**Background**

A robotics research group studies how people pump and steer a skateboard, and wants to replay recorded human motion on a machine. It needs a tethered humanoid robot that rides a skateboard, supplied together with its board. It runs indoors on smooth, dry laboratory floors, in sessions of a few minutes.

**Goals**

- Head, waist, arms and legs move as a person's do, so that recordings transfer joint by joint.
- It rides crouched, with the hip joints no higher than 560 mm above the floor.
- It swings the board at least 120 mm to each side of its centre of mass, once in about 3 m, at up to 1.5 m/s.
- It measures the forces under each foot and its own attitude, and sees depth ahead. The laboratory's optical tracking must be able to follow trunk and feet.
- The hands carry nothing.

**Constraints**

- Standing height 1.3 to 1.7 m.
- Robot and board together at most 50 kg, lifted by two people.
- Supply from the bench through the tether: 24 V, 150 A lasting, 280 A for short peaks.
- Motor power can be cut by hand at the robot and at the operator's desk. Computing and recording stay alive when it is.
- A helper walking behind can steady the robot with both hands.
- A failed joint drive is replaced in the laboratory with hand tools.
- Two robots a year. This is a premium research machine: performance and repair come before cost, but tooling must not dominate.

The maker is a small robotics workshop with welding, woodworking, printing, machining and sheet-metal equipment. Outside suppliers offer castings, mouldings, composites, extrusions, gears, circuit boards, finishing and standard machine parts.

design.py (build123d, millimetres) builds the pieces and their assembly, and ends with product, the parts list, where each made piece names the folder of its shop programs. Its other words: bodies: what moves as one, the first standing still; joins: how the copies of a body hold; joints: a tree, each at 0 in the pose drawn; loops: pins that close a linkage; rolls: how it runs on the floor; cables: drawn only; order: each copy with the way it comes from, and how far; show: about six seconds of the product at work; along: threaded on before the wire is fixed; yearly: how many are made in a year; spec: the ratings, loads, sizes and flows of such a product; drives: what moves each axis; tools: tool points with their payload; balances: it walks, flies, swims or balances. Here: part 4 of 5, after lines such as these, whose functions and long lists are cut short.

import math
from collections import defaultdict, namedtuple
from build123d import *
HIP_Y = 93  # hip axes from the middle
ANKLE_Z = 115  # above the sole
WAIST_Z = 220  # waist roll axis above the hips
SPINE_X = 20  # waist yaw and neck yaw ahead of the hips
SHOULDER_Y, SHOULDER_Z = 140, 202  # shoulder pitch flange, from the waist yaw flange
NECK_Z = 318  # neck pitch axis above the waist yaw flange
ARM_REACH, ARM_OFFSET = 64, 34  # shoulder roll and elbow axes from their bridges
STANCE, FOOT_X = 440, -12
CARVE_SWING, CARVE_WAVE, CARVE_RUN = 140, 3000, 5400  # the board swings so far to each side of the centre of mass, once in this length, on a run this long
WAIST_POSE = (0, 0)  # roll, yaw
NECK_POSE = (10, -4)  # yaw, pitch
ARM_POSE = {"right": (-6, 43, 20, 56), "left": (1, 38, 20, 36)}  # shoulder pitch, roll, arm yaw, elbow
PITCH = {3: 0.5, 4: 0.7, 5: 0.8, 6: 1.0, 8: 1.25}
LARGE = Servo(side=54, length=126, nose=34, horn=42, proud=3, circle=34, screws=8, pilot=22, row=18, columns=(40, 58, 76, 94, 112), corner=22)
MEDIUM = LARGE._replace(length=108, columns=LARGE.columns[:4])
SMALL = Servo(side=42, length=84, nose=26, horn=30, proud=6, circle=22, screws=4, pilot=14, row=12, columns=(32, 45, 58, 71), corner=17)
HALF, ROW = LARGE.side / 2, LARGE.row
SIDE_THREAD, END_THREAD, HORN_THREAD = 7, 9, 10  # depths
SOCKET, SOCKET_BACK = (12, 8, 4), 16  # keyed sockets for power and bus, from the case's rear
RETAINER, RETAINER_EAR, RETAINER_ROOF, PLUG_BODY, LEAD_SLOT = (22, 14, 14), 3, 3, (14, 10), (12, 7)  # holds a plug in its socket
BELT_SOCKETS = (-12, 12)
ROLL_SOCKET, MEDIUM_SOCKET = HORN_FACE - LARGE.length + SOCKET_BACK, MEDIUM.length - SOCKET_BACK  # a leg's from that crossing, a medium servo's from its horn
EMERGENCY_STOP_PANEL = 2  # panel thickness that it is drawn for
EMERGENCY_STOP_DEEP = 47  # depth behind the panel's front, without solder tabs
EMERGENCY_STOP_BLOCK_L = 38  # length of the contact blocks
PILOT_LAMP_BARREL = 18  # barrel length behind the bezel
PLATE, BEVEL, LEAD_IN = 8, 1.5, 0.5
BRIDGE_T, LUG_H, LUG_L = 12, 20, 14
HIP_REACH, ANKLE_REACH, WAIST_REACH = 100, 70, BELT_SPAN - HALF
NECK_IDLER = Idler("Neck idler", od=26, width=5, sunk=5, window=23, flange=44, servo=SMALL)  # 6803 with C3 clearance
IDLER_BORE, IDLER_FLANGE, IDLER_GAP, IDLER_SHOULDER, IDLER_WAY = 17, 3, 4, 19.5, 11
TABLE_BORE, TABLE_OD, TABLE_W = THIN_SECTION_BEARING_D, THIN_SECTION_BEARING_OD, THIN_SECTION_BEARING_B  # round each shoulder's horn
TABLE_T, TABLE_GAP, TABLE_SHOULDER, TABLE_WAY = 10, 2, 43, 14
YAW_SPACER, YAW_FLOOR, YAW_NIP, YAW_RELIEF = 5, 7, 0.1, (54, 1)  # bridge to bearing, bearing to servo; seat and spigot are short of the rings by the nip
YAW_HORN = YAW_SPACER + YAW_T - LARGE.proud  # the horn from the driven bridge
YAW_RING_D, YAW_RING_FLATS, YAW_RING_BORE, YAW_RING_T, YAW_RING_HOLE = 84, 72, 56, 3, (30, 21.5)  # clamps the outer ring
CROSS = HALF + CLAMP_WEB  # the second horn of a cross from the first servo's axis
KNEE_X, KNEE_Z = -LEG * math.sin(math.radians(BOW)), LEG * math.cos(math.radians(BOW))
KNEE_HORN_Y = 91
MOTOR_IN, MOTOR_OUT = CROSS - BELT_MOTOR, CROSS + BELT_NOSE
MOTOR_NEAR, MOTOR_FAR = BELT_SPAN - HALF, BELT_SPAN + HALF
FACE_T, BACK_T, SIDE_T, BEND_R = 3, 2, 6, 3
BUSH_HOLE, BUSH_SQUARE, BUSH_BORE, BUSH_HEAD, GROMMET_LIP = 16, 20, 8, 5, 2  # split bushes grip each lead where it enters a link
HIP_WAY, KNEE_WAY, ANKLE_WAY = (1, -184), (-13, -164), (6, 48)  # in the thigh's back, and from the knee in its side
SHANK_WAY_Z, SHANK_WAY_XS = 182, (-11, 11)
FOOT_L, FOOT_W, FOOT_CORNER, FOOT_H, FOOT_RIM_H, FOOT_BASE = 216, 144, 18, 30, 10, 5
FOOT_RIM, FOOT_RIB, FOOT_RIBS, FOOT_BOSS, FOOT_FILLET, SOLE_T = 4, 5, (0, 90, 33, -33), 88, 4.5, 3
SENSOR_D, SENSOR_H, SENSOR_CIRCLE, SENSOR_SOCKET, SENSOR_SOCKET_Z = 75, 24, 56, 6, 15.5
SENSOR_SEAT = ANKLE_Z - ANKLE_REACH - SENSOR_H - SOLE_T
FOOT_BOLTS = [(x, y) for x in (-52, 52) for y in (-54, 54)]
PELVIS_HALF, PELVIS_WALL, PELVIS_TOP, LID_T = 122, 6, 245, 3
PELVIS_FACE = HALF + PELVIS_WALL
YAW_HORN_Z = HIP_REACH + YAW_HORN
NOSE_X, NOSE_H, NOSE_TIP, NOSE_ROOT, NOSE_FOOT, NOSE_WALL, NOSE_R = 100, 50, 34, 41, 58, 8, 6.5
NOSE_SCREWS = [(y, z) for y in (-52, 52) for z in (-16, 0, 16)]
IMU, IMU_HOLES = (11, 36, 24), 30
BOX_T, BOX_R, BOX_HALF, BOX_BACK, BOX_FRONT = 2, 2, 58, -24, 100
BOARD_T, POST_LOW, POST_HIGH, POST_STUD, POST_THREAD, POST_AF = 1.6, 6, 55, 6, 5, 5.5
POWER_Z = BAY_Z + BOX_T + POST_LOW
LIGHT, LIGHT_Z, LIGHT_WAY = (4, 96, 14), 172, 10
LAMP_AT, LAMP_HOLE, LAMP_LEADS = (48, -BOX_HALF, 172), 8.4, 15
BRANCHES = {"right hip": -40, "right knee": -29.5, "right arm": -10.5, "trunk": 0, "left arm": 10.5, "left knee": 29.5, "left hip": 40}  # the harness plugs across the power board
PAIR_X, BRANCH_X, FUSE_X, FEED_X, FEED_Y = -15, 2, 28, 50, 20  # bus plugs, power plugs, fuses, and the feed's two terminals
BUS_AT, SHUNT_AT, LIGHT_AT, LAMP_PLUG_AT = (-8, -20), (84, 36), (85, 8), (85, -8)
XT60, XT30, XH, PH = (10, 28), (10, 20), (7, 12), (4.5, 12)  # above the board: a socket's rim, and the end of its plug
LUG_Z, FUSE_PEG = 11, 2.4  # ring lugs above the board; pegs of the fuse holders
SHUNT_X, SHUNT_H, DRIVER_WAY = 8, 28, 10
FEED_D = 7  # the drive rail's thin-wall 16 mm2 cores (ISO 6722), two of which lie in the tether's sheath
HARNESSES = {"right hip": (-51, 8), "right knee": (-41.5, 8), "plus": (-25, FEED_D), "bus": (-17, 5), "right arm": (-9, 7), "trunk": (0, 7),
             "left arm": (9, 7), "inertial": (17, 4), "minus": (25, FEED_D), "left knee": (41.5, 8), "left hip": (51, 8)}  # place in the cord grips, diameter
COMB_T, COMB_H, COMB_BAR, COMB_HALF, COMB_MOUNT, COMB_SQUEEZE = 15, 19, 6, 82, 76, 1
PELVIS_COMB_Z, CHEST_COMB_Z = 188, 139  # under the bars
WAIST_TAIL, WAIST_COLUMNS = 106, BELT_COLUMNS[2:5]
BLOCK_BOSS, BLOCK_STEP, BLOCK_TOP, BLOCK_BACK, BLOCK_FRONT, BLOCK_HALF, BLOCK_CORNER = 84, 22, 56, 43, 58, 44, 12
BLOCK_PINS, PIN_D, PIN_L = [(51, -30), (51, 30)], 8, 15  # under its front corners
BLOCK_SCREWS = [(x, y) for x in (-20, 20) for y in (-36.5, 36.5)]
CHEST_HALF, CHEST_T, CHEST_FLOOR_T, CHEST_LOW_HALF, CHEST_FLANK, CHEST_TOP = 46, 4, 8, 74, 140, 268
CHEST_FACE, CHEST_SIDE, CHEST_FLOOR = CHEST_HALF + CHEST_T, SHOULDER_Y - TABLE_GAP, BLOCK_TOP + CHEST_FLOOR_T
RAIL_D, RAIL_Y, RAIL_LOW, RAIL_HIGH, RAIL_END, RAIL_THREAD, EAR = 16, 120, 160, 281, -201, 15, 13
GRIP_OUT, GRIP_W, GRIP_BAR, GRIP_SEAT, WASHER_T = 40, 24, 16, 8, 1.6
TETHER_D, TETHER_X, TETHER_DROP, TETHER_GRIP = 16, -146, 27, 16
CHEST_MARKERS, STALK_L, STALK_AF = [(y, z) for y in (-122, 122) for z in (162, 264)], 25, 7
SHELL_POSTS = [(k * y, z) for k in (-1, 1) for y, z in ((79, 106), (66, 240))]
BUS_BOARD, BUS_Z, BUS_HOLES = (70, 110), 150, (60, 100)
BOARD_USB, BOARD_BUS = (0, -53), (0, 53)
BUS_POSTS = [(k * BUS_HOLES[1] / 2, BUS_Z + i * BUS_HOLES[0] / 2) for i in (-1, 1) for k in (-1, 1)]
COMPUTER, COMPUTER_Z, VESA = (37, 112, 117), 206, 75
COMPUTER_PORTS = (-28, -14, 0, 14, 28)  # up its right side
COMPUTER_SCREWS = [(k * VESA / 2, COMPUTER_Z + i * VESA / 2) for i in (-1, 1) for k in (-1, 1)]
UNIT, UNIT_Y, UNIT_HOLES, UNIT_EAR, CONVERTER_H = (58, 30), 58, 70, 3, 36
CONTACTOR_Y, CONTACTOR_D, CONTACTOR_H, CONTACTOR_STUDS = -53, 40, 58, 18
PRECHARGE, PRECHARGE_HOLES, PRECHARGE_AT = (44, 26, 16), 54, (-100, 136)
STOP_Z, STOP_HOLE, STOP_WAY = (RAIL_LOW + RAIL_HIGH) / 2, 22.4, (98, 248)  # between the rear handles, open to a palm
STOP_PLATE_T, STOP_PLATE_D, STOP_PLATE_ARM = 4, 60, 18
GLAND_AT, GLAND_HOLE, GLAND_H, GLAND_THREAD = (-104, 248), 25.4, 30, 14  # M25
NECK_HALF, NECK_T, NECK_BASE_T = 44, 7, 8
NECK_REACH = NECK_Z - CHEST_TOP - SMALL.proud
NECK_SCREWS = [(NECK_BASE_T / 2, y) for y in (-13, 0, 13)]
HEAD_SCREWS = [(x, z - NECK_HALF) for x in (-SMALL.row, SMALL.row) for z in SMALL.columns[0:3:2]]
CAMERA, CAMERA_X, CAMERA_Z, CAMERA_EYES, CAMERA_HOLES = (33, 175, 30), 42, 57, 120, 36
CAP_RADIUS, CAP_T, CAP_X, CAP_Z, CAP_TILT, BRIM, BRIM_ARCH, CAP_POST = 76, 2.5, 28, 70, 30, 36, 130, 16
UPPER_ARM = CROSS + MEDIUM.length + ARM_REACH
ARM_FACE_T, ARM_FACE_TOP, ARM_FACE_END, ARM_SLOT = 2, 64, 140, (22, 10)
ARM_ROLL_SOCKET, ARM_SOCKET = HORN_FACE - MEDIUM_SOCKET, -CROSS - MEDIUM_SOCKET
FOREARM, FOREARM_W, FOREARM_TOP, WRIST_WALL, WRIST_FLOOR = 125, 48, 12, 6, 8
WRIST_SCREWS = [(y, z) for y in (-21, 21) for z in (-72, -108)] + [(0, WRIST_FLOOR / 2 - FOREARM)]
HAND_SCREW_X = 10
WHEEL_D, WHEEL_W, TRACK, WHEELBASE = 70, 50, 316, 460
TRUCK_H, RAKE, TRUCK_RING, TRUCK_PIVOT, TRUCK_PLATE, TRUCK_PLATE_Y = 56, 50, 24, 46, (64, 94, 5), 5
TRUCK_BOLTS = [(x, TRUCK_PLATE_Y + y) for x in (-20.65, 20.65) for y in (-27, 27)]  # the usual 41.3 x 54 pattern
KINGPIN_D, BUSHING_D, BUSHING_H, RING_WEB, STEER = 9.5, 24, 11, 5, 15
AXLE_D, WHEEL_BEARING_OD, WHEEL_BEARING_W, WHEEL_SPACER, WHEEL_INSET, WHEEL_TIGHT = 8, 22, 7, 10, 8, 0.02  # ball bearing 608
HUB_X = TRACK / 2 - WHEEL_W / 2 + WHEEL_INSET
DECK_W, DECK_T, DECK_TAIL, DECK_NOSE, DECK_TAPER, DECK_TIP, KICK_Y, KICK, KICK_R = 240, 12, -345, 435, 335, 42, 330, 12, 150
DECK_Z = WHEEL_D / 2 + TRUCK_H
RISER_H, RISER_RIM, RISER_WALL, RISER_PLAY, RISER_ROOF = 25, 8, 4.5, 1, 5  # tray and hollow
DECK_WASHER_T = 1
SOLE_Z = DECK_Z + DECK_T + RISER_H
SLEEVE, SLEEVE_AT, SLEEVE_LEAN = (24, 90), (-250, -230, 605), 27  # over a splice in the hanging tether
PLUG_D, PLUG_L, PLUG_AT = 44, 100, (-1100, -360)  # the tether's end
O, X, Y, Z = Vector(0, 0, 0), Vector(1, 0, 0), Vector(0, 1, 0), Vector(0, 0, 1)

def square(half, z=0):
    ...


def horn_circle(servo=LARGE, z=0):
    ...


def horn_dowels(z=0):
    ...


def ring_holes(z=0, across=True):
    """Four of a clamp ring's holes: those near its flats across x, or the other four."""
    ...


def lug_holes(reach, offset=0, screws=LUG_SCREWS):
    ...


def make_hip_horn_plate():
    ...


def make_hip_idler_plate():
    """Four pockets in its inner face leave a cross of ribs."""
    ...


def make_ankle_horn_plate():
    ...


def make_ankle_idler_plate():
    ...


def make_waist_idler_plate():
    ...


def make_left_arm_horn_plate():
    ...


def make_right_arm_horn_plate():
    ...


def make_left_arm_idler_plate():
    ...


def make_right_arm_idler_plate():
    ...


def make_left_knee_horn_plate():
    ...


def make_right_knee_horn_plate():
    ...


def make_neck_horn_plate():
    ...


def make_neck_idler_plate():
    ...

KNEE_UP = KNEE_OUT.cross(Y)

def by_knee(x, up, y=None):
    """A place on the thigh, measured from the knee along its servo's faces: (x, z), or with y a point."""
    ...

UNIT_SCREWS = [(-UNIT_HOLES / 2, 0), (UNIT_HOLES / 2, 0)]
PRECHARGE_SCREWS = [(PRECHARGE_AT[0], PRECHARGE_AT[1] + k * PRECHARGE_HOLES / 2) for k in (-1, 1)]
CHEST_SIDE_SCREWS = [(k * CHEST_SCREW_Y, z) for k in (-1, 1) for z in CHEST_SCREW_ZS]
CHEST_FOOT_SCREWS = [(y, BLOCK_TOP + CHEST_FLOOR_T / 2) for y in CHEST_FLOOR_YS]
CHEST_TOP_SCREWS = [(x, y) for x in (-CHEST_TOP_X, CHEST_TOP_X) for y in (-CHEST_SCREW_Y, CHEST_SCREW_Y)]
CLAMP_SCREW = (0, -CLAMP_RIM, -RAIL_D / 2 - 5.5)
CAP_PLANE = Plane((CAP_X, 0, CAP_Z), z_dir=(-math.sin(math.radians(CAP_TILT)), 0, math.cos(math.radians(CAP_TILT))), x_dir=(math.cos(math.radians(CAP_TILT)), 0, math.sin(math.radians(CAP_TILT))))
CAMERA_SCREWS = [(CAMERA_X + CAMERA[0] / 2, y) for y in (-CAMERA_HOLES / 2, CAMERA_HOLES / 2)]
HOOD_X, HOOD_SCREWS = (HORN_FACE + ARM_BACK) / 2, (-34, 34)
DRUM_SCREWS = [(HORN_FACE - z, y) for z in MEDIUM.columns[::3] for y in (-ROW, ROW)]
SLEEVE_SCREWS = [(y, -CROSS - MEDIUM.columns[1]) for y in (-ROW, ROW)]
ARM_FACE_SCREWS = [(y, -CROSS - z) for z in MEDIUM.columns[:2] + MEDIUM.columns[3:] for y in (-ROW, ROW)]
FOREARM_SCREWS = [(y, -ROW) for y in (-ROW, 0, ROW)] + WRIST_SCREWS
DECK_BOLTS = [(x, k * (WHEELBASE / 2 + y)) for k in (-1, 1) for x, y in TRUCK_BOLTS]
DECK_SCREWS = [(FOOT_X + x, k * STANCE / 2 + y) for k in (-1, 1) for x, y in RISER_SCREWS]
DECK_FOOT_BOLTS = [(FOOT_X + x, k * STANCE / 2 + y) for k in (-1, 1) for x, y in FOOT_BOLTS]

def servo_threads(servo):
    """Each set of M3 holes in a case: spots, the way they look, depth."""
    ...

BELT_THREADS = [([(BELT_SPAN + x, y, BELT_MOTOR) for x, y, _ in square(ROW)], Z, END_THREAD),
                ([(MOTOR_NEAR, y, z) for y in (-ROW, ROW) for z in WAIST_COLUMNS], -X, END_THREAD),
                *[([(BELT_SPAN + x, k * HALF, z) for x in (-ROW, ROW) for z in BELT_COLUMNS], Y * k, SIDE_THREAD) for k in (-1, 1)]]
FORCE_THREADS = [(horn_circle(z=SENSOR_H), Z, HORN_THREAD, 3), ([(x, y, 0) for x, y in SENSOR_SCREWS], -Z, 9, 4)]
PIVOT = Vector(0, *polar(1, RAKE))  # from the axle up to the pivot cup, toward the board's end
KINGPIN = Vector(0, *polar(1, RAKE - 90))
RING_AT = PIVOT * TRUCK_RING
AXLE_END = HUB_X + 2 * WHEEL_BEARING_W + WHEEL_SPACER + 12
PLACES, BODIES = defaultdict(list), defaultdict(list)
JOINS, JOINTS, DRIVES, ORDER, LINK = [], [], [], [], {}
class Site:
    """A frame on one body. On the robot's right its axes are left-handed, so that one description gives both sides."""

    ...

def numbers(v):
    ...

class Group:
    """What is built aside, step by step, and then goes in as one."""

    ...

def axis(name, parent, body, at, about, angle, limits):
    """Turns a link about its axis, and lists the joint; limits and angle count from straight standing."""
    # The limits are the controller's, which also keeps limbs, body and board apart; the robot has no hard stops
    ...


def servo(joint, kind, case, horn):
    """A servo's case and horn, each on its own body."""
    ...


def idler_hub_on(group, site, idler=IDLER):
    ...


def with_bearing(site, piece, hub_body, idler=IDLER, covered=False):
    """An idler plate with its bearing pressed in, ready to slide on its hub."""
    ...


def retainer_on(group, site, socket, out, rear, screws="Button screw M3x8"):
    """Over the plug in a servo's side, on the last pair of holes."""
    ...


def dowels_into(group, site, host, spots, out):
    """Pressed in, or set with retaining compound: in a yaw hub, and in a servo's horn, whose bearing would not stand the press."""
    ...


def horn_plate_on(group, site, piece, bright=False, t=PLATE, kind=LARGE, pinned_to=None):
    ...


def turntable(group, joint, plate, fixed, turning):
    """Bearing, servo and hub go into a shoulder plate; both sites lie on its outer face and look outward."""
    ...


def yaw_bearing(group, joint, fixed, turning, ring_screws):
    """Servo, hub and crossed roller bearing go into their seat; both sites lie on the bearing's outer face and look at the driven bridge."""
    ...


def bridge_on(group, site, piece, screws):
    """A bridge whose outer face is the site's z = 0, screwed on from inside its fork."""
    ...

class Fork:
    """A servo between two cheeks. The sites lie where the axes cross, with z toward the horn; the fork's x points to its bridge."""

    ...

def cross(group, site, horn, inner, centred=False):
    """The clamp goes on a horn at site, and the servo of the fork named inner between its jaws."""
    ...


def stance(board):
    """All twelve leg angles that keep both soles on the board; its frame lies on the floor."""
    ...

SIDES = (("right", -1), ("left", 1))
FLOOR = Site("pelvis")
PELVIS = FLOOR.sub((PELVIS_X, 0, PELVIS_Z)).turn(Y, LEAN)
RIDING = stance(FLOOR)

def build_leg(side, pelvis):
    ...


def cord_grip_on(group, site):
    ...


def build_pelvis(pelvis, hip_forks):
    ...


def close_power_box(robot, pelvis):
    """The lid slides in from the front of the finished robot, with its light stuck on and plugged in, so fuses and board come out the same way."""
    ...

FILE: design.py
def build_arm(side, chest):
    pitch, roll, yaw, bend = ARM_POSE[side]
    shoulder = axis(f"{side} shoulder pitch", chest, f"{side} shoulder", (0, SHOULDER_Y, SHOULDER_Z), -Y, pitch, (-120, 120))
    joint = axis(f"{side} shoulder roll", shoulder, f"{side} shoulder cross", (0, ARM_REACH, -ARM_OFFSET), X, roll, (0, 110))
    upper = axis(f"{side} arm yaw", joint, f"{side} upper arm", O, Z, yaw, (-90, 90))
    fore = axis(f"{side} elbow", upper, f"{side} forearm", (ARM_OFFSET, 0, -UPPER_ARM), -Y, bend, (0, 120))

    shoulder_fork = Fork(f"{side} shoulder roll", "Medium", joint.sub(O, X, Z), shoulder.sub((0, ARM_REACH, -ARM_OFFSET), X, -Y), "* arm", ARM_REACH, -ARM_OFFSET)
    elbow_fork = Fork(f"{side} elbow", "Medium", fore.sub(O, Y, X), upper.sub((ARM_OFFSET, 0, -UPPER_ARM), Y, Z), "* arm", ARM_REACH, -ARM_OFFSET)
    retainer_on(shoulder_fork.group, joint, (ARM_ROLL_SOCKET, HALF, 0), Y, -X)
    retainer_on(elbow_fork.group, fore, (0, ARM_ROLL_SOCKET, -HALF), -Z, -Y)
    horn = joint.sub((0, 0, -CROSS))
    drive = servo(f"{side} arm yaw", "Medium", upper.sub((0, 0, -CROSS), Z, Y), horn)
    arm = Group(f"{side} arm", *drive)
    cross(arm, horn, drive[1], shoulder_fork)
    arm.put(joint, "Roll cover", Z, 90)
    arm.several(joint, "Button screw M3x8", [(x, y, HALF + 3) for x, y in DRUM_SCREWS], Z)
    outside = upper.sub(O, Z, Y)
    arm.put(outside, "Arm sleeve", -Z, 120)
    arm.several(outside, "Button screw M3x8", [(HALF + 3, y, z) for y, z in SLEEVE_SCREWS], X)
    for k in (-1, 1):
        face = upper.sub((k * HALF, 0, 0), Z, X * k)
        arm.put(face, "Upper arm face", X)
        arm.several(face, "Button screw M3x8", [(ARM_FACE_T, y, z) for y, z in (ARM_FACE_SCREWS if k > 0 else ARM_FACE_SCREWS[:4])], X)
    retainer_on(arm, upper, (-HALF - ARM_FACE_T, 0, ARM_SOCKET), -X, -Z, "Cap screw M3x10")
    arm.put(elbow_fork.bridge, "Arm bridge", -Z)
    arm.several(elbow_fork.bridge, "Cap screw M3x20", square(ROW, -BRIDGE_T), -Z)

    wrist = Group(f"{side} wrist", fore.put("Wrist frame"))
    hand = wrist.put(fore.sub((0, 0, -FOREARM)), "* hand", -Z)
    wrist.several(fore, "Tapping screw 4.2x19", [(x, 0, WRIST_FLOOR - FOREARM) for x in (-HAND_SCREW_X, HAND_SCREW_X)], Z, 120)
    for k in (-1, 1):
        face = fore.sub((k * HALF, 0, 0), Z, X * k)
        wrist.put(face, "Forearm face", X)
        wrist.several(face, "Button screw M3x8", [(FACE_T, y, z) for y, z in WRIST_SCREWS], X)
    elbow_fork.group.add(wrist.done(), fore, -Z)
    for k in (-1, 1):
        elbow_fork.group.several(fore, "Button screw M3x8", [(k * (HALF + FACE_T), y, z) for y, z in FOREARM_SCREWS[:3]], X * k)
    arm.add(elbow_fork.group.done(), upper, -Z, 80)
    elbow_fork.close(arm)
    return arm.done(), shoulder_fork, hand


def build_head(chest):
    neck = axis("neck yaw", chest, "neck", (0, 0, NECK_Z), Z, NECK_POSE[0], (-70, 70))
    head = axis("neck pitch", neck, "head", O, Y, NECK_POSE[1], (-35, 35))
    bridge, top = neck.sub((0, 0, -NECK_REACH), -Z, Y), chest.sub((0, 0, CHEST_TOP))
    group = Group("neck and head", top.put("Chest top"))
    group.put(top, "Neck grommet", Z, 20)
    group.add(servo("neck yaw", "Small", top.sub((0, 0, SMALL.proud), Z, Y), neck.sub((0, 0, -NECK_REACH))), top, -Z)
    group.several(top, "Countersunk screw M3x8", square(SMALL.corner, CHEST_T), Z)
    group.put(bridge, "Neck bridge", -Z)
    group.several(bridge, "Countersunk screw M3x16", horn_circle(SMALL, -NECK_BASE_T), -Z)

    case, horn_side, idler_side = head.sub((0, -NECK_HALF, 0), -Y, Z), neck.sub((0, -NECK_HALF, 0), -Y, -Z), neck.sub((0, NECK_HALF, 0), Y, -Z)
    face = Group("head", *servo("neck pitch", "Small", case, horn_side))
    idler_hub_on(face, case.sub((0, 0, -SMALL.length), -Z, X), NECK_IDLER)
    horn_plate_on(face, horn_side, "Neck horn plate", t=NECK_T, kind=SMALL)
    face.put(head, "Head bracket", Z, 80)
    face.several(head, "Cap screw M3x10", [(x, y, SMALL.side / 2 + 4) for x, y in HEAD_SCREWS], Z, 140)
    eyes = [head.sub((CAMERA_X + CAMERA[0] - 3, y, CAMERA_Z), X, Y).put("Camera lens") for y in (-CAMERA_EYES / 2, CAMERA_EYES / 2)]
    face.add([head.sub((CAMERA_X, 0, CAMERA_Z)).put("Stereo camera"), *eyes], head, Z, 40)
    face.several(head, "Cap screw M3x10", [(x, y, CAMERA_Z - CAMERA[2] / 2 - 4) for x, y in CAMERA_SCREWS], -Z, 60)
    cap = head.sub(CAP_PLANE.origin, CAP_PLANE.z_dir, CAP_PLANE.x_dir)
    face.put(cap, "Cap", Z, 100)
    face.several(cap, "Tapping screw 4.2x19", [(0, 0, CAP_RADIUS - 4)], Z)
    group.add(face.done(), neck, Z, 40)
    holes = [(x, y, NECK_T) for x, y in lug_holes(NECK_REACH, screws=NECK_SCREWS)]
    group.several(horn_side, "Cap screw M3x16", holes, Z)
    group.add(with_bearing(idler_side, "Neck idler plate", "head", NECK_IDLER), idler_side, Z, 20)
    group.several(idler_side, "Cap screw M3x16", holes, Z)
    return group.done()

def build_chest(waist, chest, head, arms):
    group = Group("chest", chest.put("Waist block"))
    yaw_bearing(group, "waist yaw", chest.sub((0, 0, YAW_SPACER), -Z, Y), waist.sub((SPINE_X, 0, WAIST_REACH + YAW_SPACER), -Z, X), ring_holes(YAW_RING_T) + ring_holes(YAW_RING_T, across=False))
    group.several(chest, "Waist pin", [(x, y, BLOCK_STEP) for x, y in BLOCK_PINS], -Z)
    group.several(chest, "Cap screw M4x25", [(x, y, BLOCK_STEP - PIN_L) for x, y in BLOCK_PINS], -Z)
    group.put(chest.sub((0, 0, BLOCK_TOP)), "Chest floor", Z, 80)
    group.several(chest, "Cap screw M4x16", [(x, y, CHEST_FLOOR) for x, y in BLOCK_SCREWS], Z, 80)
    for piece, y in (("Contactor", CONTACTOR_Y), ("Converter", UNIT_Y)):
        site = chest.sub((0, y, CHEST_FLOOR))
        group.put(site, piece, Z, 80)
        group.several(site, "Cap screw M3x10", [(x, y, UNIT_EAR) for x, y in UNIT_SCREWS], Z, 80)

    def plate_screws(site):
        group.several(site, "Cap screw M4x12", [(CHEST_T, y, z) for y, z in CHEST_SIDE_SCREWS], X)

    front = chest.sub((CHEST_HALF, 0, 0))
    group.put(front, "Chest front", X)
    group.several(front, "Cap screw M3x10", [(CHEST_T, y, z) for y, z in CHEST_FOOT_SCREWS], X)
    for (side, k), (_, fork, _) in zip(SIDES, arms):
        site = chest.side(k).sub((0, CHEST_SIDE, SHOULDER_Z))
        plate = chest.sub((0, k * CHEST_SIDE, SHOULDER_Z), Z, X * k).put("Shoulder plate")
        shoulder = Group(f"{side} shoulder", plate)
        turntable(shoulder, f"{side} shoulder pitch", plate, site.sub(O, Y, X), LINK[f"{side} shoulder"].sub((0, -TABLE_GAP, 0), Y, X))
        bridge_on(shoulder, fork.bridge, "Arm bridge", "Cap screw M3x30")
        group.add(shoulder.done(), site, Y, 140)
    plate_screws(front)
    group.add(head, chest, Z, 120)
    group.several(chest, "Cap screw M3x10", [(x, y, CHEST_TOP + CHEST_T) for x, y in CHEST_TOP_SCREWS], Z)

    rear = chest.sub((-CHEST_FACE, 0, 0))
    back = Group("chest back", rear.put("Chest back"))
    back.put(rear.sub(O, X, Y), "Waist grommet", -Z, 20)
    back.several(rear, "Tether gland", [(0, *GLAND_AT)], -X)
    back.several(rear, "Tether gland nut", [(CHEST_T, *GLAND_AT)], X)
    back.several(rear, "Chest bush", [(CHEST_T, *STOP_WAY)], -X, 20)
    back.put(rear.sub((CHEST_T, *PRECHARGE_AT), X, Z), "Precharge unit", Z)
    back.several(rear, "Button screw M3x8", [(CHEST_T + UNIT_EAR, y, z) for y, z in PRECHARGE_SCREWS], X)
    cord_grip_on(back, rear.sub((0, 0, CHEST_COMB_Z)))
    back.add([chest.sub((RAIL_END, y, RAIL_LOW)).put("Lower rail") for y in (-RAIL_Y, RAIL_Y)], chest, -X)
    back.several(rear, "Cap screw M6x16", [(CHEST_T, y, RAIL_LOW) for y in (-RAIL_Y, RAIL_Y)], X)
    group.add(back.done(), chest, -X, 80)
    outside = chest.sub((-CHEST_HALF, 0, 0), Z, -X)
    plate_screws(outside)
    group.several(outside, "Cap screw M3x10", [(CHEST_T, y, z) for y, z in CHEST_FOOT_SCREWS], X)
    rails = group.add([chest.sub((RAIL_END, y, RAIL_HIGH)).put("Upper rail") for y in (-RAIL_Y, RAIL_Y)], chest, -X, 160)
    group.several(front, "Cap screw M6x16", [(CHEST_T, y, RAIL_HIGH) for y in (-RAIL_Y, RAIL_Y)], X)
    clamp = chest.sub((TETHER_X, -RAIL_Y, RAIL_HIGH))
    JOINS.append([group.put(clamp, "Tether clamp", -X, 80), rails[0], "clamp"])
    group.several(clamp, "Tapping screw 4.2x25", [CLAMP_SCREW], -Y)
    panel = RAIL_END - STOP_PLATE_T
    station, stop = Group("stop button", chest.sub((RAIL_END, 0, STOP_Z)).put("Stop plate")), chest.sub((panel, 0, STOP_Z), -X, Z)
    station.add([stop.put("Emergency stop body"), stop.put("Emergency stop head")], stop, Z)
    station.put(stop.sub((0, 0, EMERGENCY_STOP_PANEL - STOP_PLATE_T)), "Emergency stop nut", -Z)
    station.put(stop, "Emergency stop contacts", -Z)
    group.add(station.done(), chest, -X)
    group.add([chest.sub((panel, y, STOP_Z)).put("Rear handle") for y in (-RAIL_Y, RAIL_Y)], chest, -X)
    for piece, x in (("Washer M6", panel - GRIP_SEAT), ("Cap screw M6x25", panel - GRIP_SEAT - WASHER_T)):
        group.several(chest, piece, [(x, y, z) for y in (-RAIL_Y, RAIL_Y) for z in (RAIL_LOW, RAIL_HIGH)], -X, 70)

    # Computer, board and shell go on the closed frame, and come off it again, through the driver holes
    group.put(rear.sub((0, 0, COMPUTER_Z)), "Computer", -X)
    group.several(rear, "Cap screw M4x12", [(CHEST_T, y, z) for y, z in COMPUTER_SCREWS], X, 120)
    group.several(front, "Short standoff", [(CHEST_T, y, z) for y, z in BUS_POSTS], X)
    board = LINK["interface board"] = front.sub((CHEST_T + POST_LOW, 0, BUS_Z), X, -Z)
    group.put(board, "Interface board", Z)
    group.several(front, "Button screw M3x6", [(CHEST_T + POST_LOW + BOARD_T, y, z) for y, z in BUS_POSTS], X)
    group.put(chest, "Chest shell", X, 80)
    group.several(front, "Tapping screw 4.2x19", [(0, y, z) for y, z in SHELL_POSTS], -X, 130)
    for piece, x in (("Marker stalk", CHEST_T), ("Marker", CHEST_T + STALK_L)):
        group.several(front, piece, [(x, y, z) for y, z in CHEST_MARKERS], X)
    return group


def build_robot():
    pelvis = LINK["pelvis"] = PELVIS
    waist = axis("waist roll", pelvis, "waist", (0, 0, WAIST_Z), X, WAIST_POSE[0], (-25, 25))
    chest = axis("waist yaw", waist, "chest", (SPINE_X, 0, WAIST_REACH), Z, WAIST_POSE[1], (-60, 60))
    legs = [build_leg(side, pelvis.side(k)) for side, k in SIDES]
    arms = [build_arm(side, chest.side(k)) for side, k in SIDES]
    robot = build_pelvis(pelvis, [fork for _, fork in legs])
    trunk = build_chest(waist, chest, build_head(chest), arms)

    bridge, horn = waist.sub((0, 0, WAIST_REACH)), pelvis.sub((-NOSE_X, 0, WAIST_Z), X, Z)
    drive = servo("waist roll", "Folded", waist.sub((-NOSE_X, 0, 0), X, Z), horn)
    spine = Group("waist", *drive)
    dowels_into(spine, horn, drive[1], horn_dowels(), Z)
    spine.put(bridge, "Waist bridge", X, 120)
    spine.several(bridge, "Cap screw M3x20", [(z - NOSE_X, y, -BRIDGE_T) for z in WAIST_COLUMNS for y in (-ROW, ROW)], -Z, 22)
    trunk.add(spine.done(), bridge, -Z, 80)
    trunk.several(bridge.sub((SPINE_X, 0, 0)), "Cap screw M3x30", horn_circle(z=-BRIDGE_T), -Z)
    nose = pelvis.sub((-PELVIS_FACE, 0, WAIST_Z), Z, -X)
    trunk.put(nose, "Waist nose", -X, 70)
    trunk.several(horn, "Cap screw M3x16", horn_circle(z=NOSE_WALL), Z, 70)
    robot.add(trunk.done(), pelvis, -X, 260)
    robot.several(nose, "Cap screw M4x14", [(NOSE_WALL, y, z) for y, z in NOSE_SCREWS], X, 80)
    cheek = waist.sub((NOSE_X + IDLER_GAP, 0, 0), X, Z)
    robot.add(with_bearing(cheek, "Waist idler plate", "pelvis", covered=True), cheek, Z, 20)
    robot.several(cheek, "Cap screw M3x16", [(x, y, PLATE) for x, y in lug_holes(WAIST_REACH)], Z)
    for leg, fork in legs:
        robot.add(leg, fork.bridge, -Z, 120)
        fork.close(robot)
    for (side, _), (arm, fork, _) in zip(SIDES, arms):
        robot.add(arm, fork.bridge, -Z, 120)
        fork.close(robot)
        hood = LINK[f"{side} shoulder"].sub((HOOD_X, 0, 0))
        robot.add(hood.sub(O, Z, X * hood.hand).put("Shoulder hood"), hood, Z)
        robot.several(hood, "Cap screw M3x10", [(x, BRIDGE_T / 2, HALF + 4) for x in HOOD_SCREWS], Z, 70)
    close_power_box(robot, pelvis)
    return robot.done(), [hand for _, _, hand in arms]


def build_skateboard():
    deck = LINK["deck"] = Site("deck").sub((0, 0, DECK_Z))
    board = Group("skateboard", deck.put("Deck"))
    board.several(deck, "Countersunk screw M5x25", [(x, y, DECK_T) for x, y in DECK_BOLTS], Z, lock_nut=True)
    wheels = []
    for end, k in (("rear", -1), ("front", 1)):
        base = Site("deck").sub((0, k * WHEELBASE / 2, WHEEL_D / 2), Z, X * k)
        hanger = axis(f"{end} truck", base, f"{end} hanger", O, PIVOT, 0, (-STEER, STEER))
        bushings = [base.sub(RING_AT + KINGPIN * s * RING_WEB / 2, KINGPIN * s, X).put("Truck bushing") for s in (-1, 1)]
        parts = [base.put("Truck baseplate"), hanger.put("Truck hanger"), *bushings]
        JOINTS[-1]["holds_by"] = [bushings[0], parts[1]]
        truck = Group(f"{end} truck", *parts)
        for edge, s in (("heel", -k), ("toe", k)):
            hub, name = hanger.sub((s * HUB_X, 0, 0), X * s, Y), f"{end} {edge} wheel"
            JOINTS.append({"name": name, "type": "hinge", "on": hanger.body, "moves": name, "at": numbers(hub.origin), "axis": [-1, 0, 0]})
            tyre = hub.on(name).put("Wheel")
            wheel = Group(name, tyre)
            for z, way in ((0, -Z), (WHEEL_BEARING_W + WHEEL_SPACER, Z)):
                if z:
                    wheel.put(hub.sub((0, 0, WHEEL_BEARING_W)), "Wheel spacer", Z)
                rings = wheel.add([hub.sub((0, 0, z)).put("Wheel bearing inner ring"), hub.sub((0, 0, z)).on(name).put("Wheel bearing outer ring")], hub, way)
                JOINS.append([rings[1], tyre, "press"])
            truck.add(wheel.done(), hub, Z)
            truck.put(hub.sub((0, 0, 2 * WHEEL_BEARING_W + WHEEL_SPACER)), "Speed ring", Z)
            truck.put(hub.sub((0, 0, 2 * WHEEL_BEARING_W + WHEEL_SPACER + 1)), "Lock nut M8", Z)
            wheels.append([name, tyre])
        board.add(truck.done(), base, -Z)
        board.several(base, "Lock nut M5", [(x, y, TRUCK_H - TRUCK_PLATE[2]) for x, y in TRUCK_BOLTS], -Z, 12)
    board.add([deck.sub((FOOT_X, k * STANCE / 2, DECK_T)).put("Foot block") for _, k in SIDES], deck, Z)
    board.several(deck, "Tapping screw 4.2x25", [(x, y, 0) for x, y in DECK_SCREWS], -Z, 28)
    return board.done(), wheels


def bolt_deck_to_feet():
    """Four bolts hold each foot."""
    BODIES["deck"] += BODIES.pop("right foot")
    for joint in JOINTS:
        joint["moves"] = joint["moves"].replace("right foot", "deck")
    JOINTS.sort(key=lambda joint: "truck" in joint["name"] or "wheel" in joint["name"])
    return [{"between": ["left foot", "deck"], "at": [x, y, SOLE_Z], "axis": [0, 0, 1]} for x, y in DECK_FOOT_BOLTS[4::3]]


skateboard, WHEELS = build_skateboard()
robot, HANDS = build_robot()
whole = Group("product", skateboard)
whole.add(robot, LINK["deck"], Z, 120)
whole.several(LINK["deck"], "Deck washer", [(x, y, 0) for x, y in DECK_FOOT_BOLTS], -Z, 12)
whole.several(LINK["deck"], "Button screw M5x55", [(x, y, -DECK_WASHER_T) for x, y in DECK_FOOT_BOLTS], -Z, 60, lock_nut=True)
for (x, y), (_, side) in zip(DECK_FOOT_BOLTS, 2 * FOOT_BOLTS):
    nut = LINK["deck"].sub((x, y, DECK_T + RISER_H + SOLE_T + FOOT_BASE)).put("Lock nut M5")
    whole.steps.append({"put": [nut], "path": [[0, 0, 20], [0, math.copysign(40, side), 0], [math.copysign(160, x), 0, 0]]})
plug = LINK["plug"] = FLOOR.sub((*PLUG_AT, PLUG_D / 2), -X, Y)
whole.put(plug, "Tether plug", Z)
ORDER += whole.steps
LOOPS = bolt_deck_to_feet()


# The bench holds the drive supply with its main fuse and a second contactor, the logic supply, and the operator's stop button
# Drive rail: 24 V 150 A, buffered for peaks of 280 A, fused 175 A; all servos at their ratings take 139 A, riding about 25 A; the controller caps their total at 275 A.
#   Tether, 2 x 16 mm2 in thin-wall silicone -> contactor -> 16 mm2 plus and minus -> M6 terminals of the power board -> seven fused XT60 branches.
#   Each fuse bears its servos' rated current for good and their peak, twice that, for about three seconds:
#     each hip, 21 A, fuse 30 A, 4 mm2: hip yaw, hip roll, hip pitch
#     each knee, 25 A, fuse 30 A, 4 mm2: knee, then 2.5 mm2 to ankle pitch, ankle roll and force sensor
#     each arm, 17 A, fuse 20 A, 2.5 mm2: shoulder pitch, shoulder roll, arm yaw, elbow
#     trunk, 14 A, fuse 20 A, 2.5 mm2: waist roll, waist yaw, neck yaw, neck pitch
#     lights, fuse 1 A: power lamp and light bar, each on its own plug
#     shunt regulator, fuse 15 A and its own thermal fuse: burns what sinking joints send back, also while the contactor is open
#   Cores that run on are spliced behind the plug, so that no socket carries more than two servos: 17 A, 33 A at their peak.
# Logic rail: 24 V 5 A from a supply of its own, fused there, on its own 1 mm2 pair in the tether, so that no sag of the drive rail reaches it.
#   -> converter -> 19 V 4 A for the computer; USB gives 5 V to camera, inertial unit and interface board; the tether also carries Ethernet.
# Stop circuit: logic rail, fused 2 A on the bench -> two channels, each through the operator's button and one contact of the robot's.
#   The first feeds the precharge unit and through it the contactor's coil; the second holds the bench's contactor. Either cuts the drive rail.
#   Logic stays alive, and the servos come back limp until the computer enables them.
# Precharge unit: fills the rail's capacitors through a fused 2.2 ohm, 11 A at most, and closes the contactor at 85 %.
#   It stays off if the contactor's auxiliary contact shows a weld.
# Bus: the interface board has one RS-485 channel for each leg and arm and one for the trunk; each harness carries its pair.
# Every servo holds its own driver and both encoders; none has a brake.

CABLES = []


def cable(d, *stations):
    """Through stations of (site, point), or (site, point, direction)."""
    CABLES.append({"d": d, "finish": "black rubber", "through": [
        [site.body.replace("right foot", "deck"), numbers(site.at(point)), *(numbers(site.way(d).normalized()) for d in way)] for site, point, *way in stations]})


def through_grip(link, face, top, name, way):
    y, d = HARNESSES[name]
    return [(LINK[link], (-face - x, y, top + COMB_SQUEEZE - d / 2), way) for x in ((0, COMB_T) if way.X < 0 else (COMB_T, 0))]


def out_of_pelvis(name):
    return through_grip("pelvis", PELVIS_FACE, PELVIS_COMB_Z, name, -X)


def into_chest(name):
    return through_grip("chest", CHEST_FACE, CHEST_COMB_Z, name, X)


BOARD_TOP = POWER_Z + BOARD_T
HELD = HALF + RETAINER[2]  # a lead runs straight up to here


def from_board(site, x, y, heights):
    """Straight up through a plug on the power board."""
    return [(site, (x, y, BOARD_TOP + z), Z) for z in heights]


def branch(name):
    """A harness from its plug on the power board through the pelvis's cord grip, where its bus pair joins the sleeve."""
    cable(3, *from_board(LINK["pelvis"], PAIR_X, BRANCHES[name], XH), out_of_pelvis(name)[0])
    return [*from_board(LINK["pelvis"], BRANCH_X, BRANCHES[name], XT60), *out_of_pelvis(name)]


def plugged(site, at, out, leaving=True):
    """Between a servo's side and the top of the plug's retainer; at lies on the servo's axis."""
    stations = [(site, Vector(at) + out * far, out if leaving else -out) for far in (HALF, HELD)]
    return stations if leaving else stations[::-1]


def wire_leg(side, pelvis):
    hip, thigh, shank, ankle, foot = (LINK[f"{side} {link}"] for link in ("hip cross", "thigh beam", "shank beam", "ankle cross", "foot"))
    y, (outer, inner), socket = abs(BRANCHES[f"{side} hip"]), (CROSS - z for z in BELT_SOCKETS), (ROLL_SOCKET, 0, 0)
    back, wall, (rear_way, front_way) = -HALF - BACK_T - BUSH_HEAD, MOTOR_IN - PLATE - BUSH_HEAD, SHANK_WAY_XS
    cable(6, *from_board(pelvis, BRANCH_X + 4, y, XT60), (pelvis, (BRANCH_X + 4, y + 2, 188), Z), (pelvis, (0, HIP_Y - HALF, YAW_HORN_Z + MEDIUM_SOCKET), Y))
    cable(8, *branch(f"{side} hip"), (pelvis, (-92, 46, 146)), (pelvis, (-112, 22, 70)), (hip, (-86, -78, 18)), *plugged(hip, socket, -Y, leaving=False))
    cable(7, *plugged(hip, socket, Y), (hip, (ROLL_SOCKET - 8, 78, -38)), (thigh, (-80, 40, -104)), (thigh, (-72, 12, -160)), (thigh, (back, *HIP_WAY), X), (thigh, (-HALF, *HIP_WAY), X),
          (thigh, (0, inner, -MOTOR_FAR), Z))
    cable(8, *branch(f"{side} knee"), (pelvis, (-104, 42, 162)), (pelvis, (-138, 72, 76)), (hip, (-122, 0, -30)), (thigh, (-92, -10, -84)), (thigh, (-70, -14, -144)),
          (thigh, (back, *KNEE_WAY), X), (thigh, (-HALF, *KNEE_WAY), X), (thigh, (-3, KNEE_WAY[0], -190), -Z), (thigh, by_knee(-3, HALF, KNEE_HORN_Y - LARGE.length + SOCKET_BACK), -KNEE_UP))
    cable(7, (thigh, (-3, KNEE_WAY[0], -190), -Z), (thigh, (-7, 6, -236), -KNEE_UP), (thigh, by_knee(*ANKLE_WAY, MOTOR_IN + SIDE_T), -Y), (thigh, by_knee(*ANKLE_WAY, MOTOR_IN - BUSH_HEAD), -Y),
          (thigh, by_knee(2, 22, -72)), (shank, (KNEE_X + 20, -84, KNEE_Z - 45)), (shank, (6, -74, 210)), (shank, (front_way, wall, SHANK_WAY_Z), Y), (shank, (front_way, MOTOR_IN, SHANK_WAY_Z), Y),
          (shank, (6, outer - 26, SHANK_WAY_Z), Y), (shank, (0, outer, MOTOR_FAR), -Z))
    cable(7, (shank, (0, inner, MOTOR_FAR), Z), (shank, (rear_way, MOTOR_IN, SHANK_WAY_Z), -Y), (shank, (rear_way, wall, SHANK_WAY_Z), -Y), (shank, (-16, -72, 148)), (shank, (-30, -70, 70)),
          (ankle, (-40, -72, 22)), *plugged(ankle, socket, -Y, leaving=False))
    level = SENSOR_SEAT + SENSOR_SOCKET_Z + SOLE_T - ANKLE_Z
    cable(5, *plugged(ankle, socket, Y), (ankle, (ROLL_SOCKET - 2, 66, -20)), (foot, (-28, 76, level + 22)), (foot, (0, SENSOR_D / 2, level), -Y))


def wire_arm(side, pelvis, waist, chest):
    joint, upper, fore = (LINK[f"{side} {link}"] for link in ("shoulder cross", "upper arm", "forearm"))
    socket = Vector(0, CHEST_SIDE - TABLE_W - MEDIUM_SOCKET, SHOULDER_Z - HALF)
    cable(7, *branch(f"{side} arm"), (pelvis, (-100, 36, 186)), (waist, (-142, 74, 30)), (chest, (-142, 50, 66)), *into_chest(f"{side} arm"), (chest, (-20, 16, 138)), (chest, socket - X * 3, Z))
    cable(6, (chest, socket + X * 3, -Z), (chest, (-4, 84, 122), Y), (chest, (-26, 132, 92)), (joint, (-100, -26, -78)), (joint, (-102, 50, -66)), (joint, (-66, 80, -20)),
          *plugged(joint, (ARM_ROLL_SOCKET, 0, 3), Y, leaving=False))
    cable(6, *plugged(joint, (ARM_ROLL_SOCKET, 0, -3), Y), (joint, (ARM_ROLL_SOCKET - 12, 72, -28)), (upper, (-72, 64, -88)), (upper, (-84, 26, -124)), *plugged(upper, (0, 3, ARM_SOCKET), -X, leaving=False))
    cable(6, *plugged(upper, (0, -3, ARM_SOCKET), -X), (upper, (-62, -30, ARM_SOCKET - 6)), (upper, (-24, -78, -170)), (fore, (-8, -88, -26)), (fore, (0, -62, -66)),
          *plugged(fore, (0, ARM_ROLL_SOCKET, 0), -Z, leaving=False))


def wire_trunk(pelvis, waist, chest, head):
    yaw_socket, neck_socket = YAW_HORN + MEDIUM_SOCKET, CHEST_TOP + SMALL.proud - SMALL.length + SOCKET_BACK
    roll_sockets = [(z - NOSE_X, 0, MOTOR_FAR) for z in BELT_SOCKETS]
    cable(7, *branch("trunk"), (pelvis, (-140, 0, 174)), (waist, (-180, 0, 0)), (waist, (-174, 0, 140)), (waist, (-140, 0, 180)), (waist, roll_sockets[0], -Z))
    cable(6, (waist, roll_sockets[1], Z), (waist, (-102, 0, 190)), (chest, (-98, 0, 120), X), (chest, (-CHEST_FACE - COMB_T, 0, yaw_socket), X), (chest, (-HALF, 0, yaw_socket), X))
    cable(4, (chest, (HALF, 0, yaw_socket), X), (chest, (CHEST_HALF - 3, 0, yaw_socket + 18), Z), (chest, (CHEST_HALF - 4, 0, neck_socket - 20), Z), (chest, (SMALL.side / 2, 0, neck_socket), -X))
    cable(4, (chest, (-SMALL.side / 2, 0, neck_socket), -X), (chest, (-38, 6, 224)), (chest, (-30, 40, 246)), (chest, (-18, 72, CHEST_TOP + 2), (0, 1, 2)), (chest, (-44, 74, 312)),
          (head, (-52, 42, 4)), (head, (-SMALL.side / 2, SMALL.length - SOCKET_BACK - NECK_HALF, 0), X))

    gland, eye = Vector(-CHEST_FACE, *GLAND_AT), Vector(TETHER_X, -RAIL_Y, RAIL_HIGH - TETHER_DROP)
    sleeve, plug, inside = FLOOR.sub(SLEEVE_AT).turn(Y, SLEEVE_LEAN), LINK["plug"], gland + X * GLAND_THREAD
    cable(TETHER_D, (chest, inside, -X), (chest, gland - X * GLAND_H, -X), (chest, eye + X * TETHER_GRIP / 2, -X), (chest, eye - X * TETHER_GRIP / 2, -X),
          (chest, (-212, -152, 196), (-1, -0.4, -3)), (chest, (-236, -164, 20)), (sleeve, Z * SLEEVE[1] / 2, -Z), (sleeve, -Z * SLEEVE[1] / 2, -Z),
          (FLOOR, (-415, -270, 395)), (FLOOR, (-630, -310, 305)), (plug, O, Z))
    cable(SLEEVE[0], (sleeve, Z * SLEEVE[1] / 2, -Z), (sleeve, -Z * SLEEVE[1] / 2, -Z))

    stud_in, stud_out = (Vector(k * CONTACTOR_STUDS / 2, CONTACTOR_Y, CHEST_FLOOR + CONTACTOR_H + 6) for k in (1, -1))
    strip, precharge = CHEST_FLOOR + CONVERTER_H + 6, Vector(PRECHARGE[2] + 2 - CHEST_HALF, *PRECHARGE_AT)
    ports = [(-CHEST_FACE - COMPUTER[0] / 2, -COMPUTER[1] / 2, COMPUTER_Z + z) for z in COMPUTER_PORTS]

    def to_port(k):
        """Out through the back's right window, and round into the computer's side."""
        y = -84 - 5 * k
        return (chest, (-24, y + 4, 162 - k)), (chest, (-CHEST_FACE, y, 188 + 3 * k)), (chest, ports[k], Y)

    def from_tether(aside):
        """Over the right shoulder's servo, and down in front of it."""
        return (chest, inside + Y * aside / 2, X), (chest, (2, GLAND_AT[0] + aside, GLAND_AT[1]), X), (chest, (38, GLAND_AT[0] + aside, 208), -Z)

    def feed(name, k):
        """From a terminal on the power board, round the waist, into the chest."""
        return [(pelvis, (FEED_X, k * FEED_Y, BOARD_TOP + LUG_Z), -X), (pelvis, (FUSE_X, k * FEED_Y, BOARD_TOP + LUG_Z), -X), *out_of_pelvis(name),
                (pelvis, (-96, k * 56, 198)), (waist, (-136, k * 102, 40)), (chest, (-136, k * 74, 76)), *into_chest(name)]

    cable(FEED_D, *from_tether(-4), (chest, (34, -100, 160)), (chest, stud_in, (-1, 2, 0)))
    cable(FEED_D, *feed("plus", -1), (chest, stud_out, (1, -2, 0)))
    cable(FEED_D, *feed("minus", 1), (chest, (2, -8, 142)), (chest, (32, -66, 158)), *((site, at, -way) for site, at, way in from_tether(5)[::-1]))
    cable(4, *from_tether(12), (chest, (36, -60, 168)), (chest, (26, 0, 152), Y), (chest, (18, UNIT_Y, strip), -Z))
    cable(4, *from_tether(-11), (chest, (20, -112, 160)), (chest, precharge + Z * 14, -X))
    cable(4, (chest, precharge - Z * 4, X), (chest, (-10, -84, 134)), (chest, (stud_in + stud_out) / 2 - Y * 15, (0, 4, -1)))
    cable(4, (chest, precharge - Z * 14, X), (chest, (-10, -98, 122)), (chest, (0, CONTACTOR_Y - CONTACTOR_D / 2 - 3, CHEST_FLOOR + CONTACTOR_H - 4), Y))
    cable(7, (chest, (RAIL_END - STOP_PLATE_T + EMERGENCY_STOP_DEEP - 8, EMERGENCY_STOP_BLOCK_L / 2, STOP_Z), Y), (chest, (-140, 70, 236)), (chest, (-CHEST_FACE - 20, *STOP_WAY), X), (chest, (2, *STOP_WAY), X),
          (chest, (37, 96, 208), -Z), (chest, (30, 56, 162)), (chest, (14, -20, 162)), (chest, (4, -84, 150)), (chest, precharge + Z * 5, -X))
    cable(4, (chest, (-16, UNIT_Y, strip), Z), (chest, (-14, 30, 150)), (chest, (-4, -44, 154)), *to_port(1))
    cable(5, *from_tether(18), (chest, (22, -90, 166)), *to_port(3))
    cable(4, (head, (CAMERA_X, 50, CAMERA_Z), -X), (head, (-6, 64, 38)), (chest, (-70, 50, 312)), (chest, (-84, -30, 288)), (chest, (-80, -78, 262)), (chest, ports[4], Y))
    cable(4, (pelvis, (IMU[0] / 2 - HALF, 0, WAIST_Z - IMU[2] / 2), -Z), (pelvis, (-18, 10, 192)), *out_of_pelvis("inertial"), (pelvis, (-98, 46, 192)), (waist, (-134, 78, 34)), (chest, (-134, 56, 68)),
          *into_chest("inertial"), (chest, (-16, 0, 150)), (chest, (-10, -50, 150)), *to_port(2))

    board = LINK["interface board"]
    cable(4, (board, (*BOARD_USB, BOARD_T + 4), -Y), (chest, (48, -84, 150), -X), *to_port(0))
    cable(5, *from_board(pelvis, *BUS_AT, PH), (pelvis, (BUS_AT[0] - 4, -15, 164), Z), *out_of_pelvis("bus"), (pelvis, (-98, -46, 192)), (waist, (-134, -78, 34)), (chest, (-134, -56, 68)),
          *into_chest("bus"), (chest, (-10, 16, 134)), (chest, (14, 72, 146)), (chest, (46, 86, 150), (1, -0.2, 0)), (board, (*BOARD_BUS, BOARD_T + 4), -Y))
    cable(6, *from_board(pelvis, *SHUNT_AT, XT30), (pelvis, (64, 35, 172), -X), (pelvis, (30, 30, 174), -X), (pelvis, (SHUNT_X + 2, 20, 196), Z), (pelvis, (SHUNT_X, 20, PELVIS_TOP - SHUNT_H), Z))
    cable(3, *from_board(pelvis, *LIGHT_AT, XH), (pelvis, (80, 24, 170)), (pelvis, (54, 20, 180)), (pelvis, (42, 0, 180)), (pelvis, (54, -18, 180)), (pelvis, (76, -10, 176)),
          (pelvis, (BOX_FRONT, 0, LIGHT_Z), X))  # its loop lets the lid come right out
    cable(3, *from_board(pelvis, *LAMP_PLUG_AT, XH), (pelvis, (70, -6, 168)), (pelvis, Vector(LAMP_AT) + Y * (PILOT_LAMP_BARREL + LAMP_LEADS), -Y))


for side, k in SIDES:
    wire_leg(side, LINK["pelvis"].side(k))
    wire_arm(side, *(LINK[link].side(k) for link in ("pelvis", "waist", "chest")))
wire_trunk(*(LINK[link] for link in ("pelvis", "waist", "chest", "head")))

# ================================================================ The product

def threads(sets, m=3):
    return [{"male": False, "d": m, "pitch": PITCH[m], "from": numbers(Vector(spot)), "to": numbers(Vector(spot) - out * depth)} for spots, out, depth in sets for spot in spots]


def thread(male, d, pitch, z0, z1):
    return {"male": male, "d": d, "pitch": pitch, "from": [0, 0, z0], "to": [0, 0, z1]}


def made(material, finish, *names):
    return {name: {"folder": name.lower().replace(" ", "_"), "material": material, "finish": finish} for name in names}


def handed(*names):
    return [f"{side} {name}" for name in names for side in ("Left", "Right")]


def bought(name, material, finish, grams, **more):
    return {"bought": name, "material": material, "finish": finish, "grams": grams, **more}


def servo_pieces(kind, name, grams, case_threads, horn):
    return {f"{kind} servo": bought(name, "aluminium", BLACK, grams - 70, threads=threads(case_threads)),
            f"{kind} servo horn": bought(name, "aluminium", BLACK, 70, threads=threads([(horn_circle(horn), Z, HORN_THREAD)]))}


BLACK, BRIGHT = "#1c1c1f anodised aluminium", "aluminium"
DRIVE = "servo actuator 24 V {} W with cycloidal reducer {}:1, motor encoder, absolute output encoder and RS-485 driver, {} N m"
FOLDED = "folded " + DRIVE.format(200, 501, 44.7)
TRUCK, STEREO = "skateboard truck, reverse kingpin, 50 degrees, 282 mm hanger", "stereo camera, 120 mm base, USB 5 V 2 W"
STOP, GLAND = "emergency stop button 22 mm, 40 mm head, twist release, 2 NC", "cable gland M25 x 1.5, long thread, cable 9 to 17 mm, nylon"
LAMP = "panel indicator lamp 8 mm, LED, 24 V DC, red"
THIN_SECTION = "thin section bearing 40 x 52 x 7, radial, 3.4 kN"
CROSSED_ROLLER = "crossed roller bearing 40 x 65 x 10, split outer ring, 10.6 kN"
STANDARDS = {"Cap": "ISO4762", "Button": "ISO7380", "Countersunk": "ISO10642", "Tapping": "TAPPING"}
PIECES = {
    **made("aluminium 6061-T6", BLACK, "Hip horn plate", "Hip idler plate", "Ankle horn plate", "Ankle idler plate", "Waist idler plate", "Neck horn plate", "Neck idler plate",
           *handed("arm horn plate", "arm idler plate", "knee horn plate", "knee idler plate", "shank idler plate"), "Leg bridge", "Arm bridge", "Waist bridge", "Neck bridge", "Cross clamp",
           "Idler hub", "Neck idler hub", "Turntable hub", "Yaw hub", "Yaw spacer", "Yaw clamp ring", "Centring ring", "Idler cover",
           "Thigh side", "Thigh idler plate", "Shank frame", "Shank face", "Shank back", "Foot plate",
           "Pelvis floor", "Pelvis wall", "Pelvis top", "Waist nose", "Waist block", "Chest floor", "Shoulder plate", "Chest front", "Chest back", "Chest top",
           "Upper arm face", "Forearm face", "Wrist frame", "Cord grip bar", "Stop plate"),
    **made("aluminium 6061-T6", BRIGHT, "Horn ring", "Screw strip", "Upper rail", "Lower rail"),
    **made("aluminium 5052-H32", BLACK, *handed("thigh front", "thigh back"), "Power box", "Power box lid"),
    **made("stainless steel 304", "polished stainless steel", "Pelvis handle"),
    **made("PA12", "#1e1e20 plastic", "Thigh pocket", "Pelvis cap", "Tether clamp", "Cord grip", "Plug retainer", "Head bracket", "Shoulder hood", "Roll cover", "Arm sleeve", *handed("hand"), "Foot block"),
    **made("PA12", "white plastic", "Chest shell", "Rear handle", "Cap"),
    **made("rubber NBR", "black rubber", "Sole"),
    **made("plywood", "maple", "Deck"),
    **made("FR4", "green", "Power board", "Interface board"),
    **servo_pieces("Large", DRIVE.format(200, 501, 44.7), 855, servo_threads(LARGE), LARGE),
    **servo_pieces("Folded", FOLDED, 1050, BELT_THREADS, LARGE),
    **servo_pieces("Medium", DRIVE.format(100, 501, 25.3), 740, servo_threads(MEDIUM), MEDIUM),
    **servo_pieces("Small", DRIVE.format(20, 304, 5.1), 340, servo_threads(SMALL), SMALL),
    "Folded servo lamp": bought(FOLDED, "PC", "#ff2a1a plastic", 0.3),
    "Idler bearing inner ring": {"bought": "BEARING 6903"},
    "Idler bearing outer ring": {"bought": "BEARING 6903"},
    "Neck idler bearing inner ring": {"bought": "BEARING 6803"},
    "Neck idler bearing outer ring": {"bought": "BEARING 6803"},
    "Crossed roller bearing inner ring": bought(CROSSED_ROLLER, "bearing steel", "ground steel", 67.3),
    "Crossed roller bearing outer ring": bought(CROSSED_ROLLER, "bearing steel", "ground steel", 92.7),
    "Wheel bearing inner ring": {"bought": "BEARING 608"},
    "Wheel bearing outer ring": {"bought": "BEARING 608"},
    "Thin section bearing inner ring": bought(THIN_SECTION, "bearing steel", "ground steel", 13.3),
    "Thin section bearing outer ring": bought(THIN_SECTION, "bearing steel", "ground steel", 15.1),
    "Thin section bearing balls": bought(THIN_SECTION, "steel balls in a brass cage", "brass", 3.5),
    "Force sensor": bought("six-axis force and torque sensor 75 mm, 2 kN, 100 N m, 24 V 1 W, RS-485", "aluminium", BRIGHT, 260, threads=[t for *holes, m in FORCE_THREADS for t in threads([holes], m)]),
    "Stereo camera": bought(STEREO, "aluminium", "#222226 plastic", 160, threads=threads([([(CAMERA[0] / 2, y, -CAMERA[2] / 2) for _, y in CAMERA_SCREWS], -Z, SIDE_THREAD)])),
    "Camera lens": bought(STEREO, "glass", "#3a4152 glass", 2),
    "Inertial unit": bought("inertial measurement unit, USB 5 V 0.5 W", "aluminium", BLACK, 18),
    "Computer": bought("compact computer 19 V 60 W with fan, VESA 75", "aluminium", "#222226 plastic", 520, threads=threads([([(0, y, z - COMPUTER_Z) for y, z in COMPUTER_SCREWS], X, 9)], 4)),
    "Contactor": bought("DC contactor 24 V coil with suppressor and auxiliary contact, 150 A, 300 A for a minute", "PA6", "black plastic", 200),
    "Precharge unit": bought("precharge controller 24 V, 2.2 ohm, fused, with coil driver and weld check", "PA6", "black plastic", 40),
    "Converter": bought("DC converter 24 V to 19 V 4 A, fused", "aluminium", BLACK, 140),
    "Shunt regulator": bought("shunt regulator 27 V with braking resistor and thermal fuse, 300 W peak, 15 W mean", "aluminium", BLACK, 90),
    "Emergency stop body": bought(STOP, "PA6", "black plastic", 14, threads=[thread(True, 22, 1.5, -13, -0.5)]),
    "Emergency stop head": bought(STOP, "PA6", "red plastic", 14),
    "Emergency stop nut": bought(STOP, "PA6", "grey plastic", 4, threads=[thread(False, 22, 1.5, -8, -2)]),
    "Emergency stop contacts": bought(STOP, "PA6", "grey plastic", 28),
    "Tether gland": bought(GLAND, "PA6", "black plastic", 18, threads=[thread(True, 25, 1.5, -GLAND_THREAD, 0)]),
    "Tether gland nut": bought(GLAND, "PA6", "black plastic", 3, threads=[thread(False, 25, 1.5, 0, 6)]),

    "Tether plug": bought("hybrid plug, 2 x 175 A and 16 signal contacts", "PA6", "black plastic", 220),
    **{piece: bought(f"split strain relief bush, {hole}, wall {panel} mm, cable 6.5 to 8", "rubber", "black rubber", 2) for piece, hole, panel in (
        ("Thigh back bush", "hole 16", BACK_T), ("Thigh side bush", "cut-out 20 x 20", SIDE_T), ("Shank bush", "hole 16", PLATE), ("Chest bush", "hole 16", CHEST_T))},
    **{piece: bought(f"grommet strip for a {CHEST_T} mm wall, cut to length", "rubber", "black rubber", 6) for piece in ("Waist grommet", "Neck grommet")},
    "Pilot lamp bezel": bought(LAMP, "brass, nickel-plated", "nickel", 4.1, threads=[thread(True, 8, 0.75, 0, -16)]),
    "Pilot lamp lens": bought(LAMP, "PC", "#ff2a1a plastic", 0.06),
    "Pilot lamp nut": bought(LAMP, "brass, nickel-plated", "nickel", 0.6, threads=[thread(False, 8, 0.75, -2, -4)]),
    "Pilot lamp leads": bought(LAMP, "copper in pvc", "black plastic", 0.42),
    "Light bar": bought("LED light bar 24 V 0.5 W, blue, self-adhesive", "PC", "#6fc4ff plastic", 6),
    "Marker": bought("motion capture marker 19 mm with M4 stud", "ABS", "#b9b9bd plastic", 4, threads=[thread(True, 4, 0.7, -4, 0)]),
    **{piece: bought(f"brass board spacer, hexagon 5.5, {length} long, M3 stud and hole", "brass", "brass", round(0.2 * length, 1),
                     threads=[thread(True, 3, 0.5, -POST_STUD, 0), thread(False, 3, 0.5, length - POST_THREAD, length)])
       for piece, length in (("Short standoff", POST_LOW), ("Long standoff", POST_HIGH))},
    "Marker stalk": bought(f"nylon spacer, hexagon {STALK_AF}, {STALK_L} long, M4 stud and hole", "PA6", "black plastic", 1.2,
                           threads=[thread(True, 4, 0.7, -POST_STUD, 0), thread(False, 4, 0.7, STALK_L - POST_THREAD, STALK_L)]),
    "Truck baseplate": bought(TRUCK, "aluminium", "#4a4a4e paint", 190),
    "Truck hanger": bought(TRUCK, "aluminium", "#8d8d92 paint", 380, threads=[{"male": True, "d": 8, "pitch": 1.25, "from": [k * (AXLE_END - 12), 0, 0], "to": [k * AXLE_END, 0, 0]} for k in (-1, 1)]),
    "Truck bushing": bought(TRUCK, "polyurethane rubber", "black rubber", 5),
    "Wheel": bought("longboard wheel 70 x 50, urethane 83A", "polyurethane", "#7a3fa6 plastic", 165),
    "Wheel spacer": bought("skate bearing spacer 8 x 11 x 10", "steel", "steel", 3),
    "Speed ring": bought("skate axle washer 8 x 12 x 1", "steel", "steel", 0.5),
    "Waist pin": bought("aluminium round spacer M4 x 15, plain, outside 8", "aluminium", BLACK, 1.5),
    "Dowel": {"bought": "ISO2338 4x10"},
    "Deck washer": bought("large or penny washer ISO7093 M5, 15 x 1, zinc steel", "mild steel", "zinc steel", 1.2),
    "Washer M6": {"bought": "ISO7089 M6"},
    "Lock nut M5": {"bought": "ISO7040 M5"},
    "Lock nut M8": {"bought": "ISO7040 M8"},
    **{name: {"bought": f"{STANDARDS[name.split()[0]]} {name.split()[2].rstrip(',')}", "finish": "blackened steel"} for name in PLACES if " screw " in name},
}
PIECES["Cap"]["inside"] = "black paint"


def course(run):
    """How far the board lies toward the toes. It starts at the outer end of a bend, swings across under the body, and ends under the centre of mass."""
    def eased(f):
        f = min(1, max(0, f))
        return f ** 3 * (10 - 15 * f + 6 * f * f)

    lead = CARVE_WAVE / 10  # the bend tightens over about this length
    phase = 2 * math.pi * (run - lead * math.tanh(run / lead)) / CARVE_WAVE
    return CARVE_SWING * (1 - math.cos(phase) * eased((CARVE_RUN - run) / CARVE_WAVE))


def slalom(moments=54):
    """The wheels roll along the course without skidding: the board points along it, and leans as far as steers the trucks round its bend."""
    step = CARVE_RUN / moments
    for k in range(1, moments + 1):
        before, across, after = (course(step * k + e) for e in (-1, 0, 1))
        heading = math.atan((after - before) / 2)
        bend = (after - 2 * across + before) * math.cos(heading) ** 3
        tilt = math.asin(bend * WHEELBASE / 2 / math.tan(math.radians(RAKE)))
        board = FLOOR.sub((across, 0, WHEEL_D / 2)).turn(Z, -math.degrees(heading)).turn(Y, math.degrees(tilt)).sub((0, 0, -WHEEL_D / 2))
        steer, out, sway = math.degrees(math.atan(math.tan(tilt) / PIVOT.Y)), across / (2 * CARVE_SWING), heading * CARVE_WAVE / (2 * math.pi * CARVE_SWING)
        move = {name: angle - RIDING[name] for name, angle in stance(board).items()}
        move |= {"roll": step * k, "rear truck": steer, "front truck": -steer, "waist roll": 7 * sway, "waist yaw": 28 * sway, "neck yaw": 50 * math.sin(math.pi * k / moments), "neck pitch": 16 * out}
        for side, s in SIDES:
            move |= {f"{side} shoulder pitch": 35 * out + 20 * s * sway, f"{side} shoulder roll": 38 * out, f"{side} arm yaw": 25 * sway, f"{side} elbow": -30 * out}
        yield {"move": {name: round(v, 4) for name, v in move.items()}, "seconds": 6 / moments, "steady": True}


def copies(name, piece):
    return [place * piece for place in PLACES[name]]


if __name__ == "__main__":
    assembly = Compound(children=[
        *copies("Hip horn plate", make_hip_horn_plate()),  # Hip horn plate
        *copies("Hip idler plate", make_hip_idler_plate()),  # Hip idler plate
        *copies("Ankle horn plate", make_ankle_horn_plate()),  # Ankle horn plate
        *copies("Ankle idler plate", make_ankle_idler_plate()),  # Ankle idler plate
        *copies("Waist idler plate", make_waist_idler_plate()),  # Waist idler plate
        *copies("Neck horn plate", make_neck_horn_plate()),  # Neck horn plate
        *copies("Neck idler plate", make_neck_idler_plate()),  # Neck idler plate
        *copies("Left arm horn plate", make_left_arm_horn_plate()),  # Left arm horn plate
        *copies("Right arm horn plate", make_right_arm_horn_plate()),  # Right arm horn plate
        *copies("Left arm idler plate", make_left_arm_idler_plate()),  # Left arm idler plate
        *copies("Right arm idler plate", make_right_arm_idler_plate()),  # Right arm idler plate
        *copies("Left knee horn plate", make_left_knee_horn_plate()),  # Left knee horn plate
        *copies("Right knee horn plate", make_right_knee_horn_plate()),  # Right knee horn plate
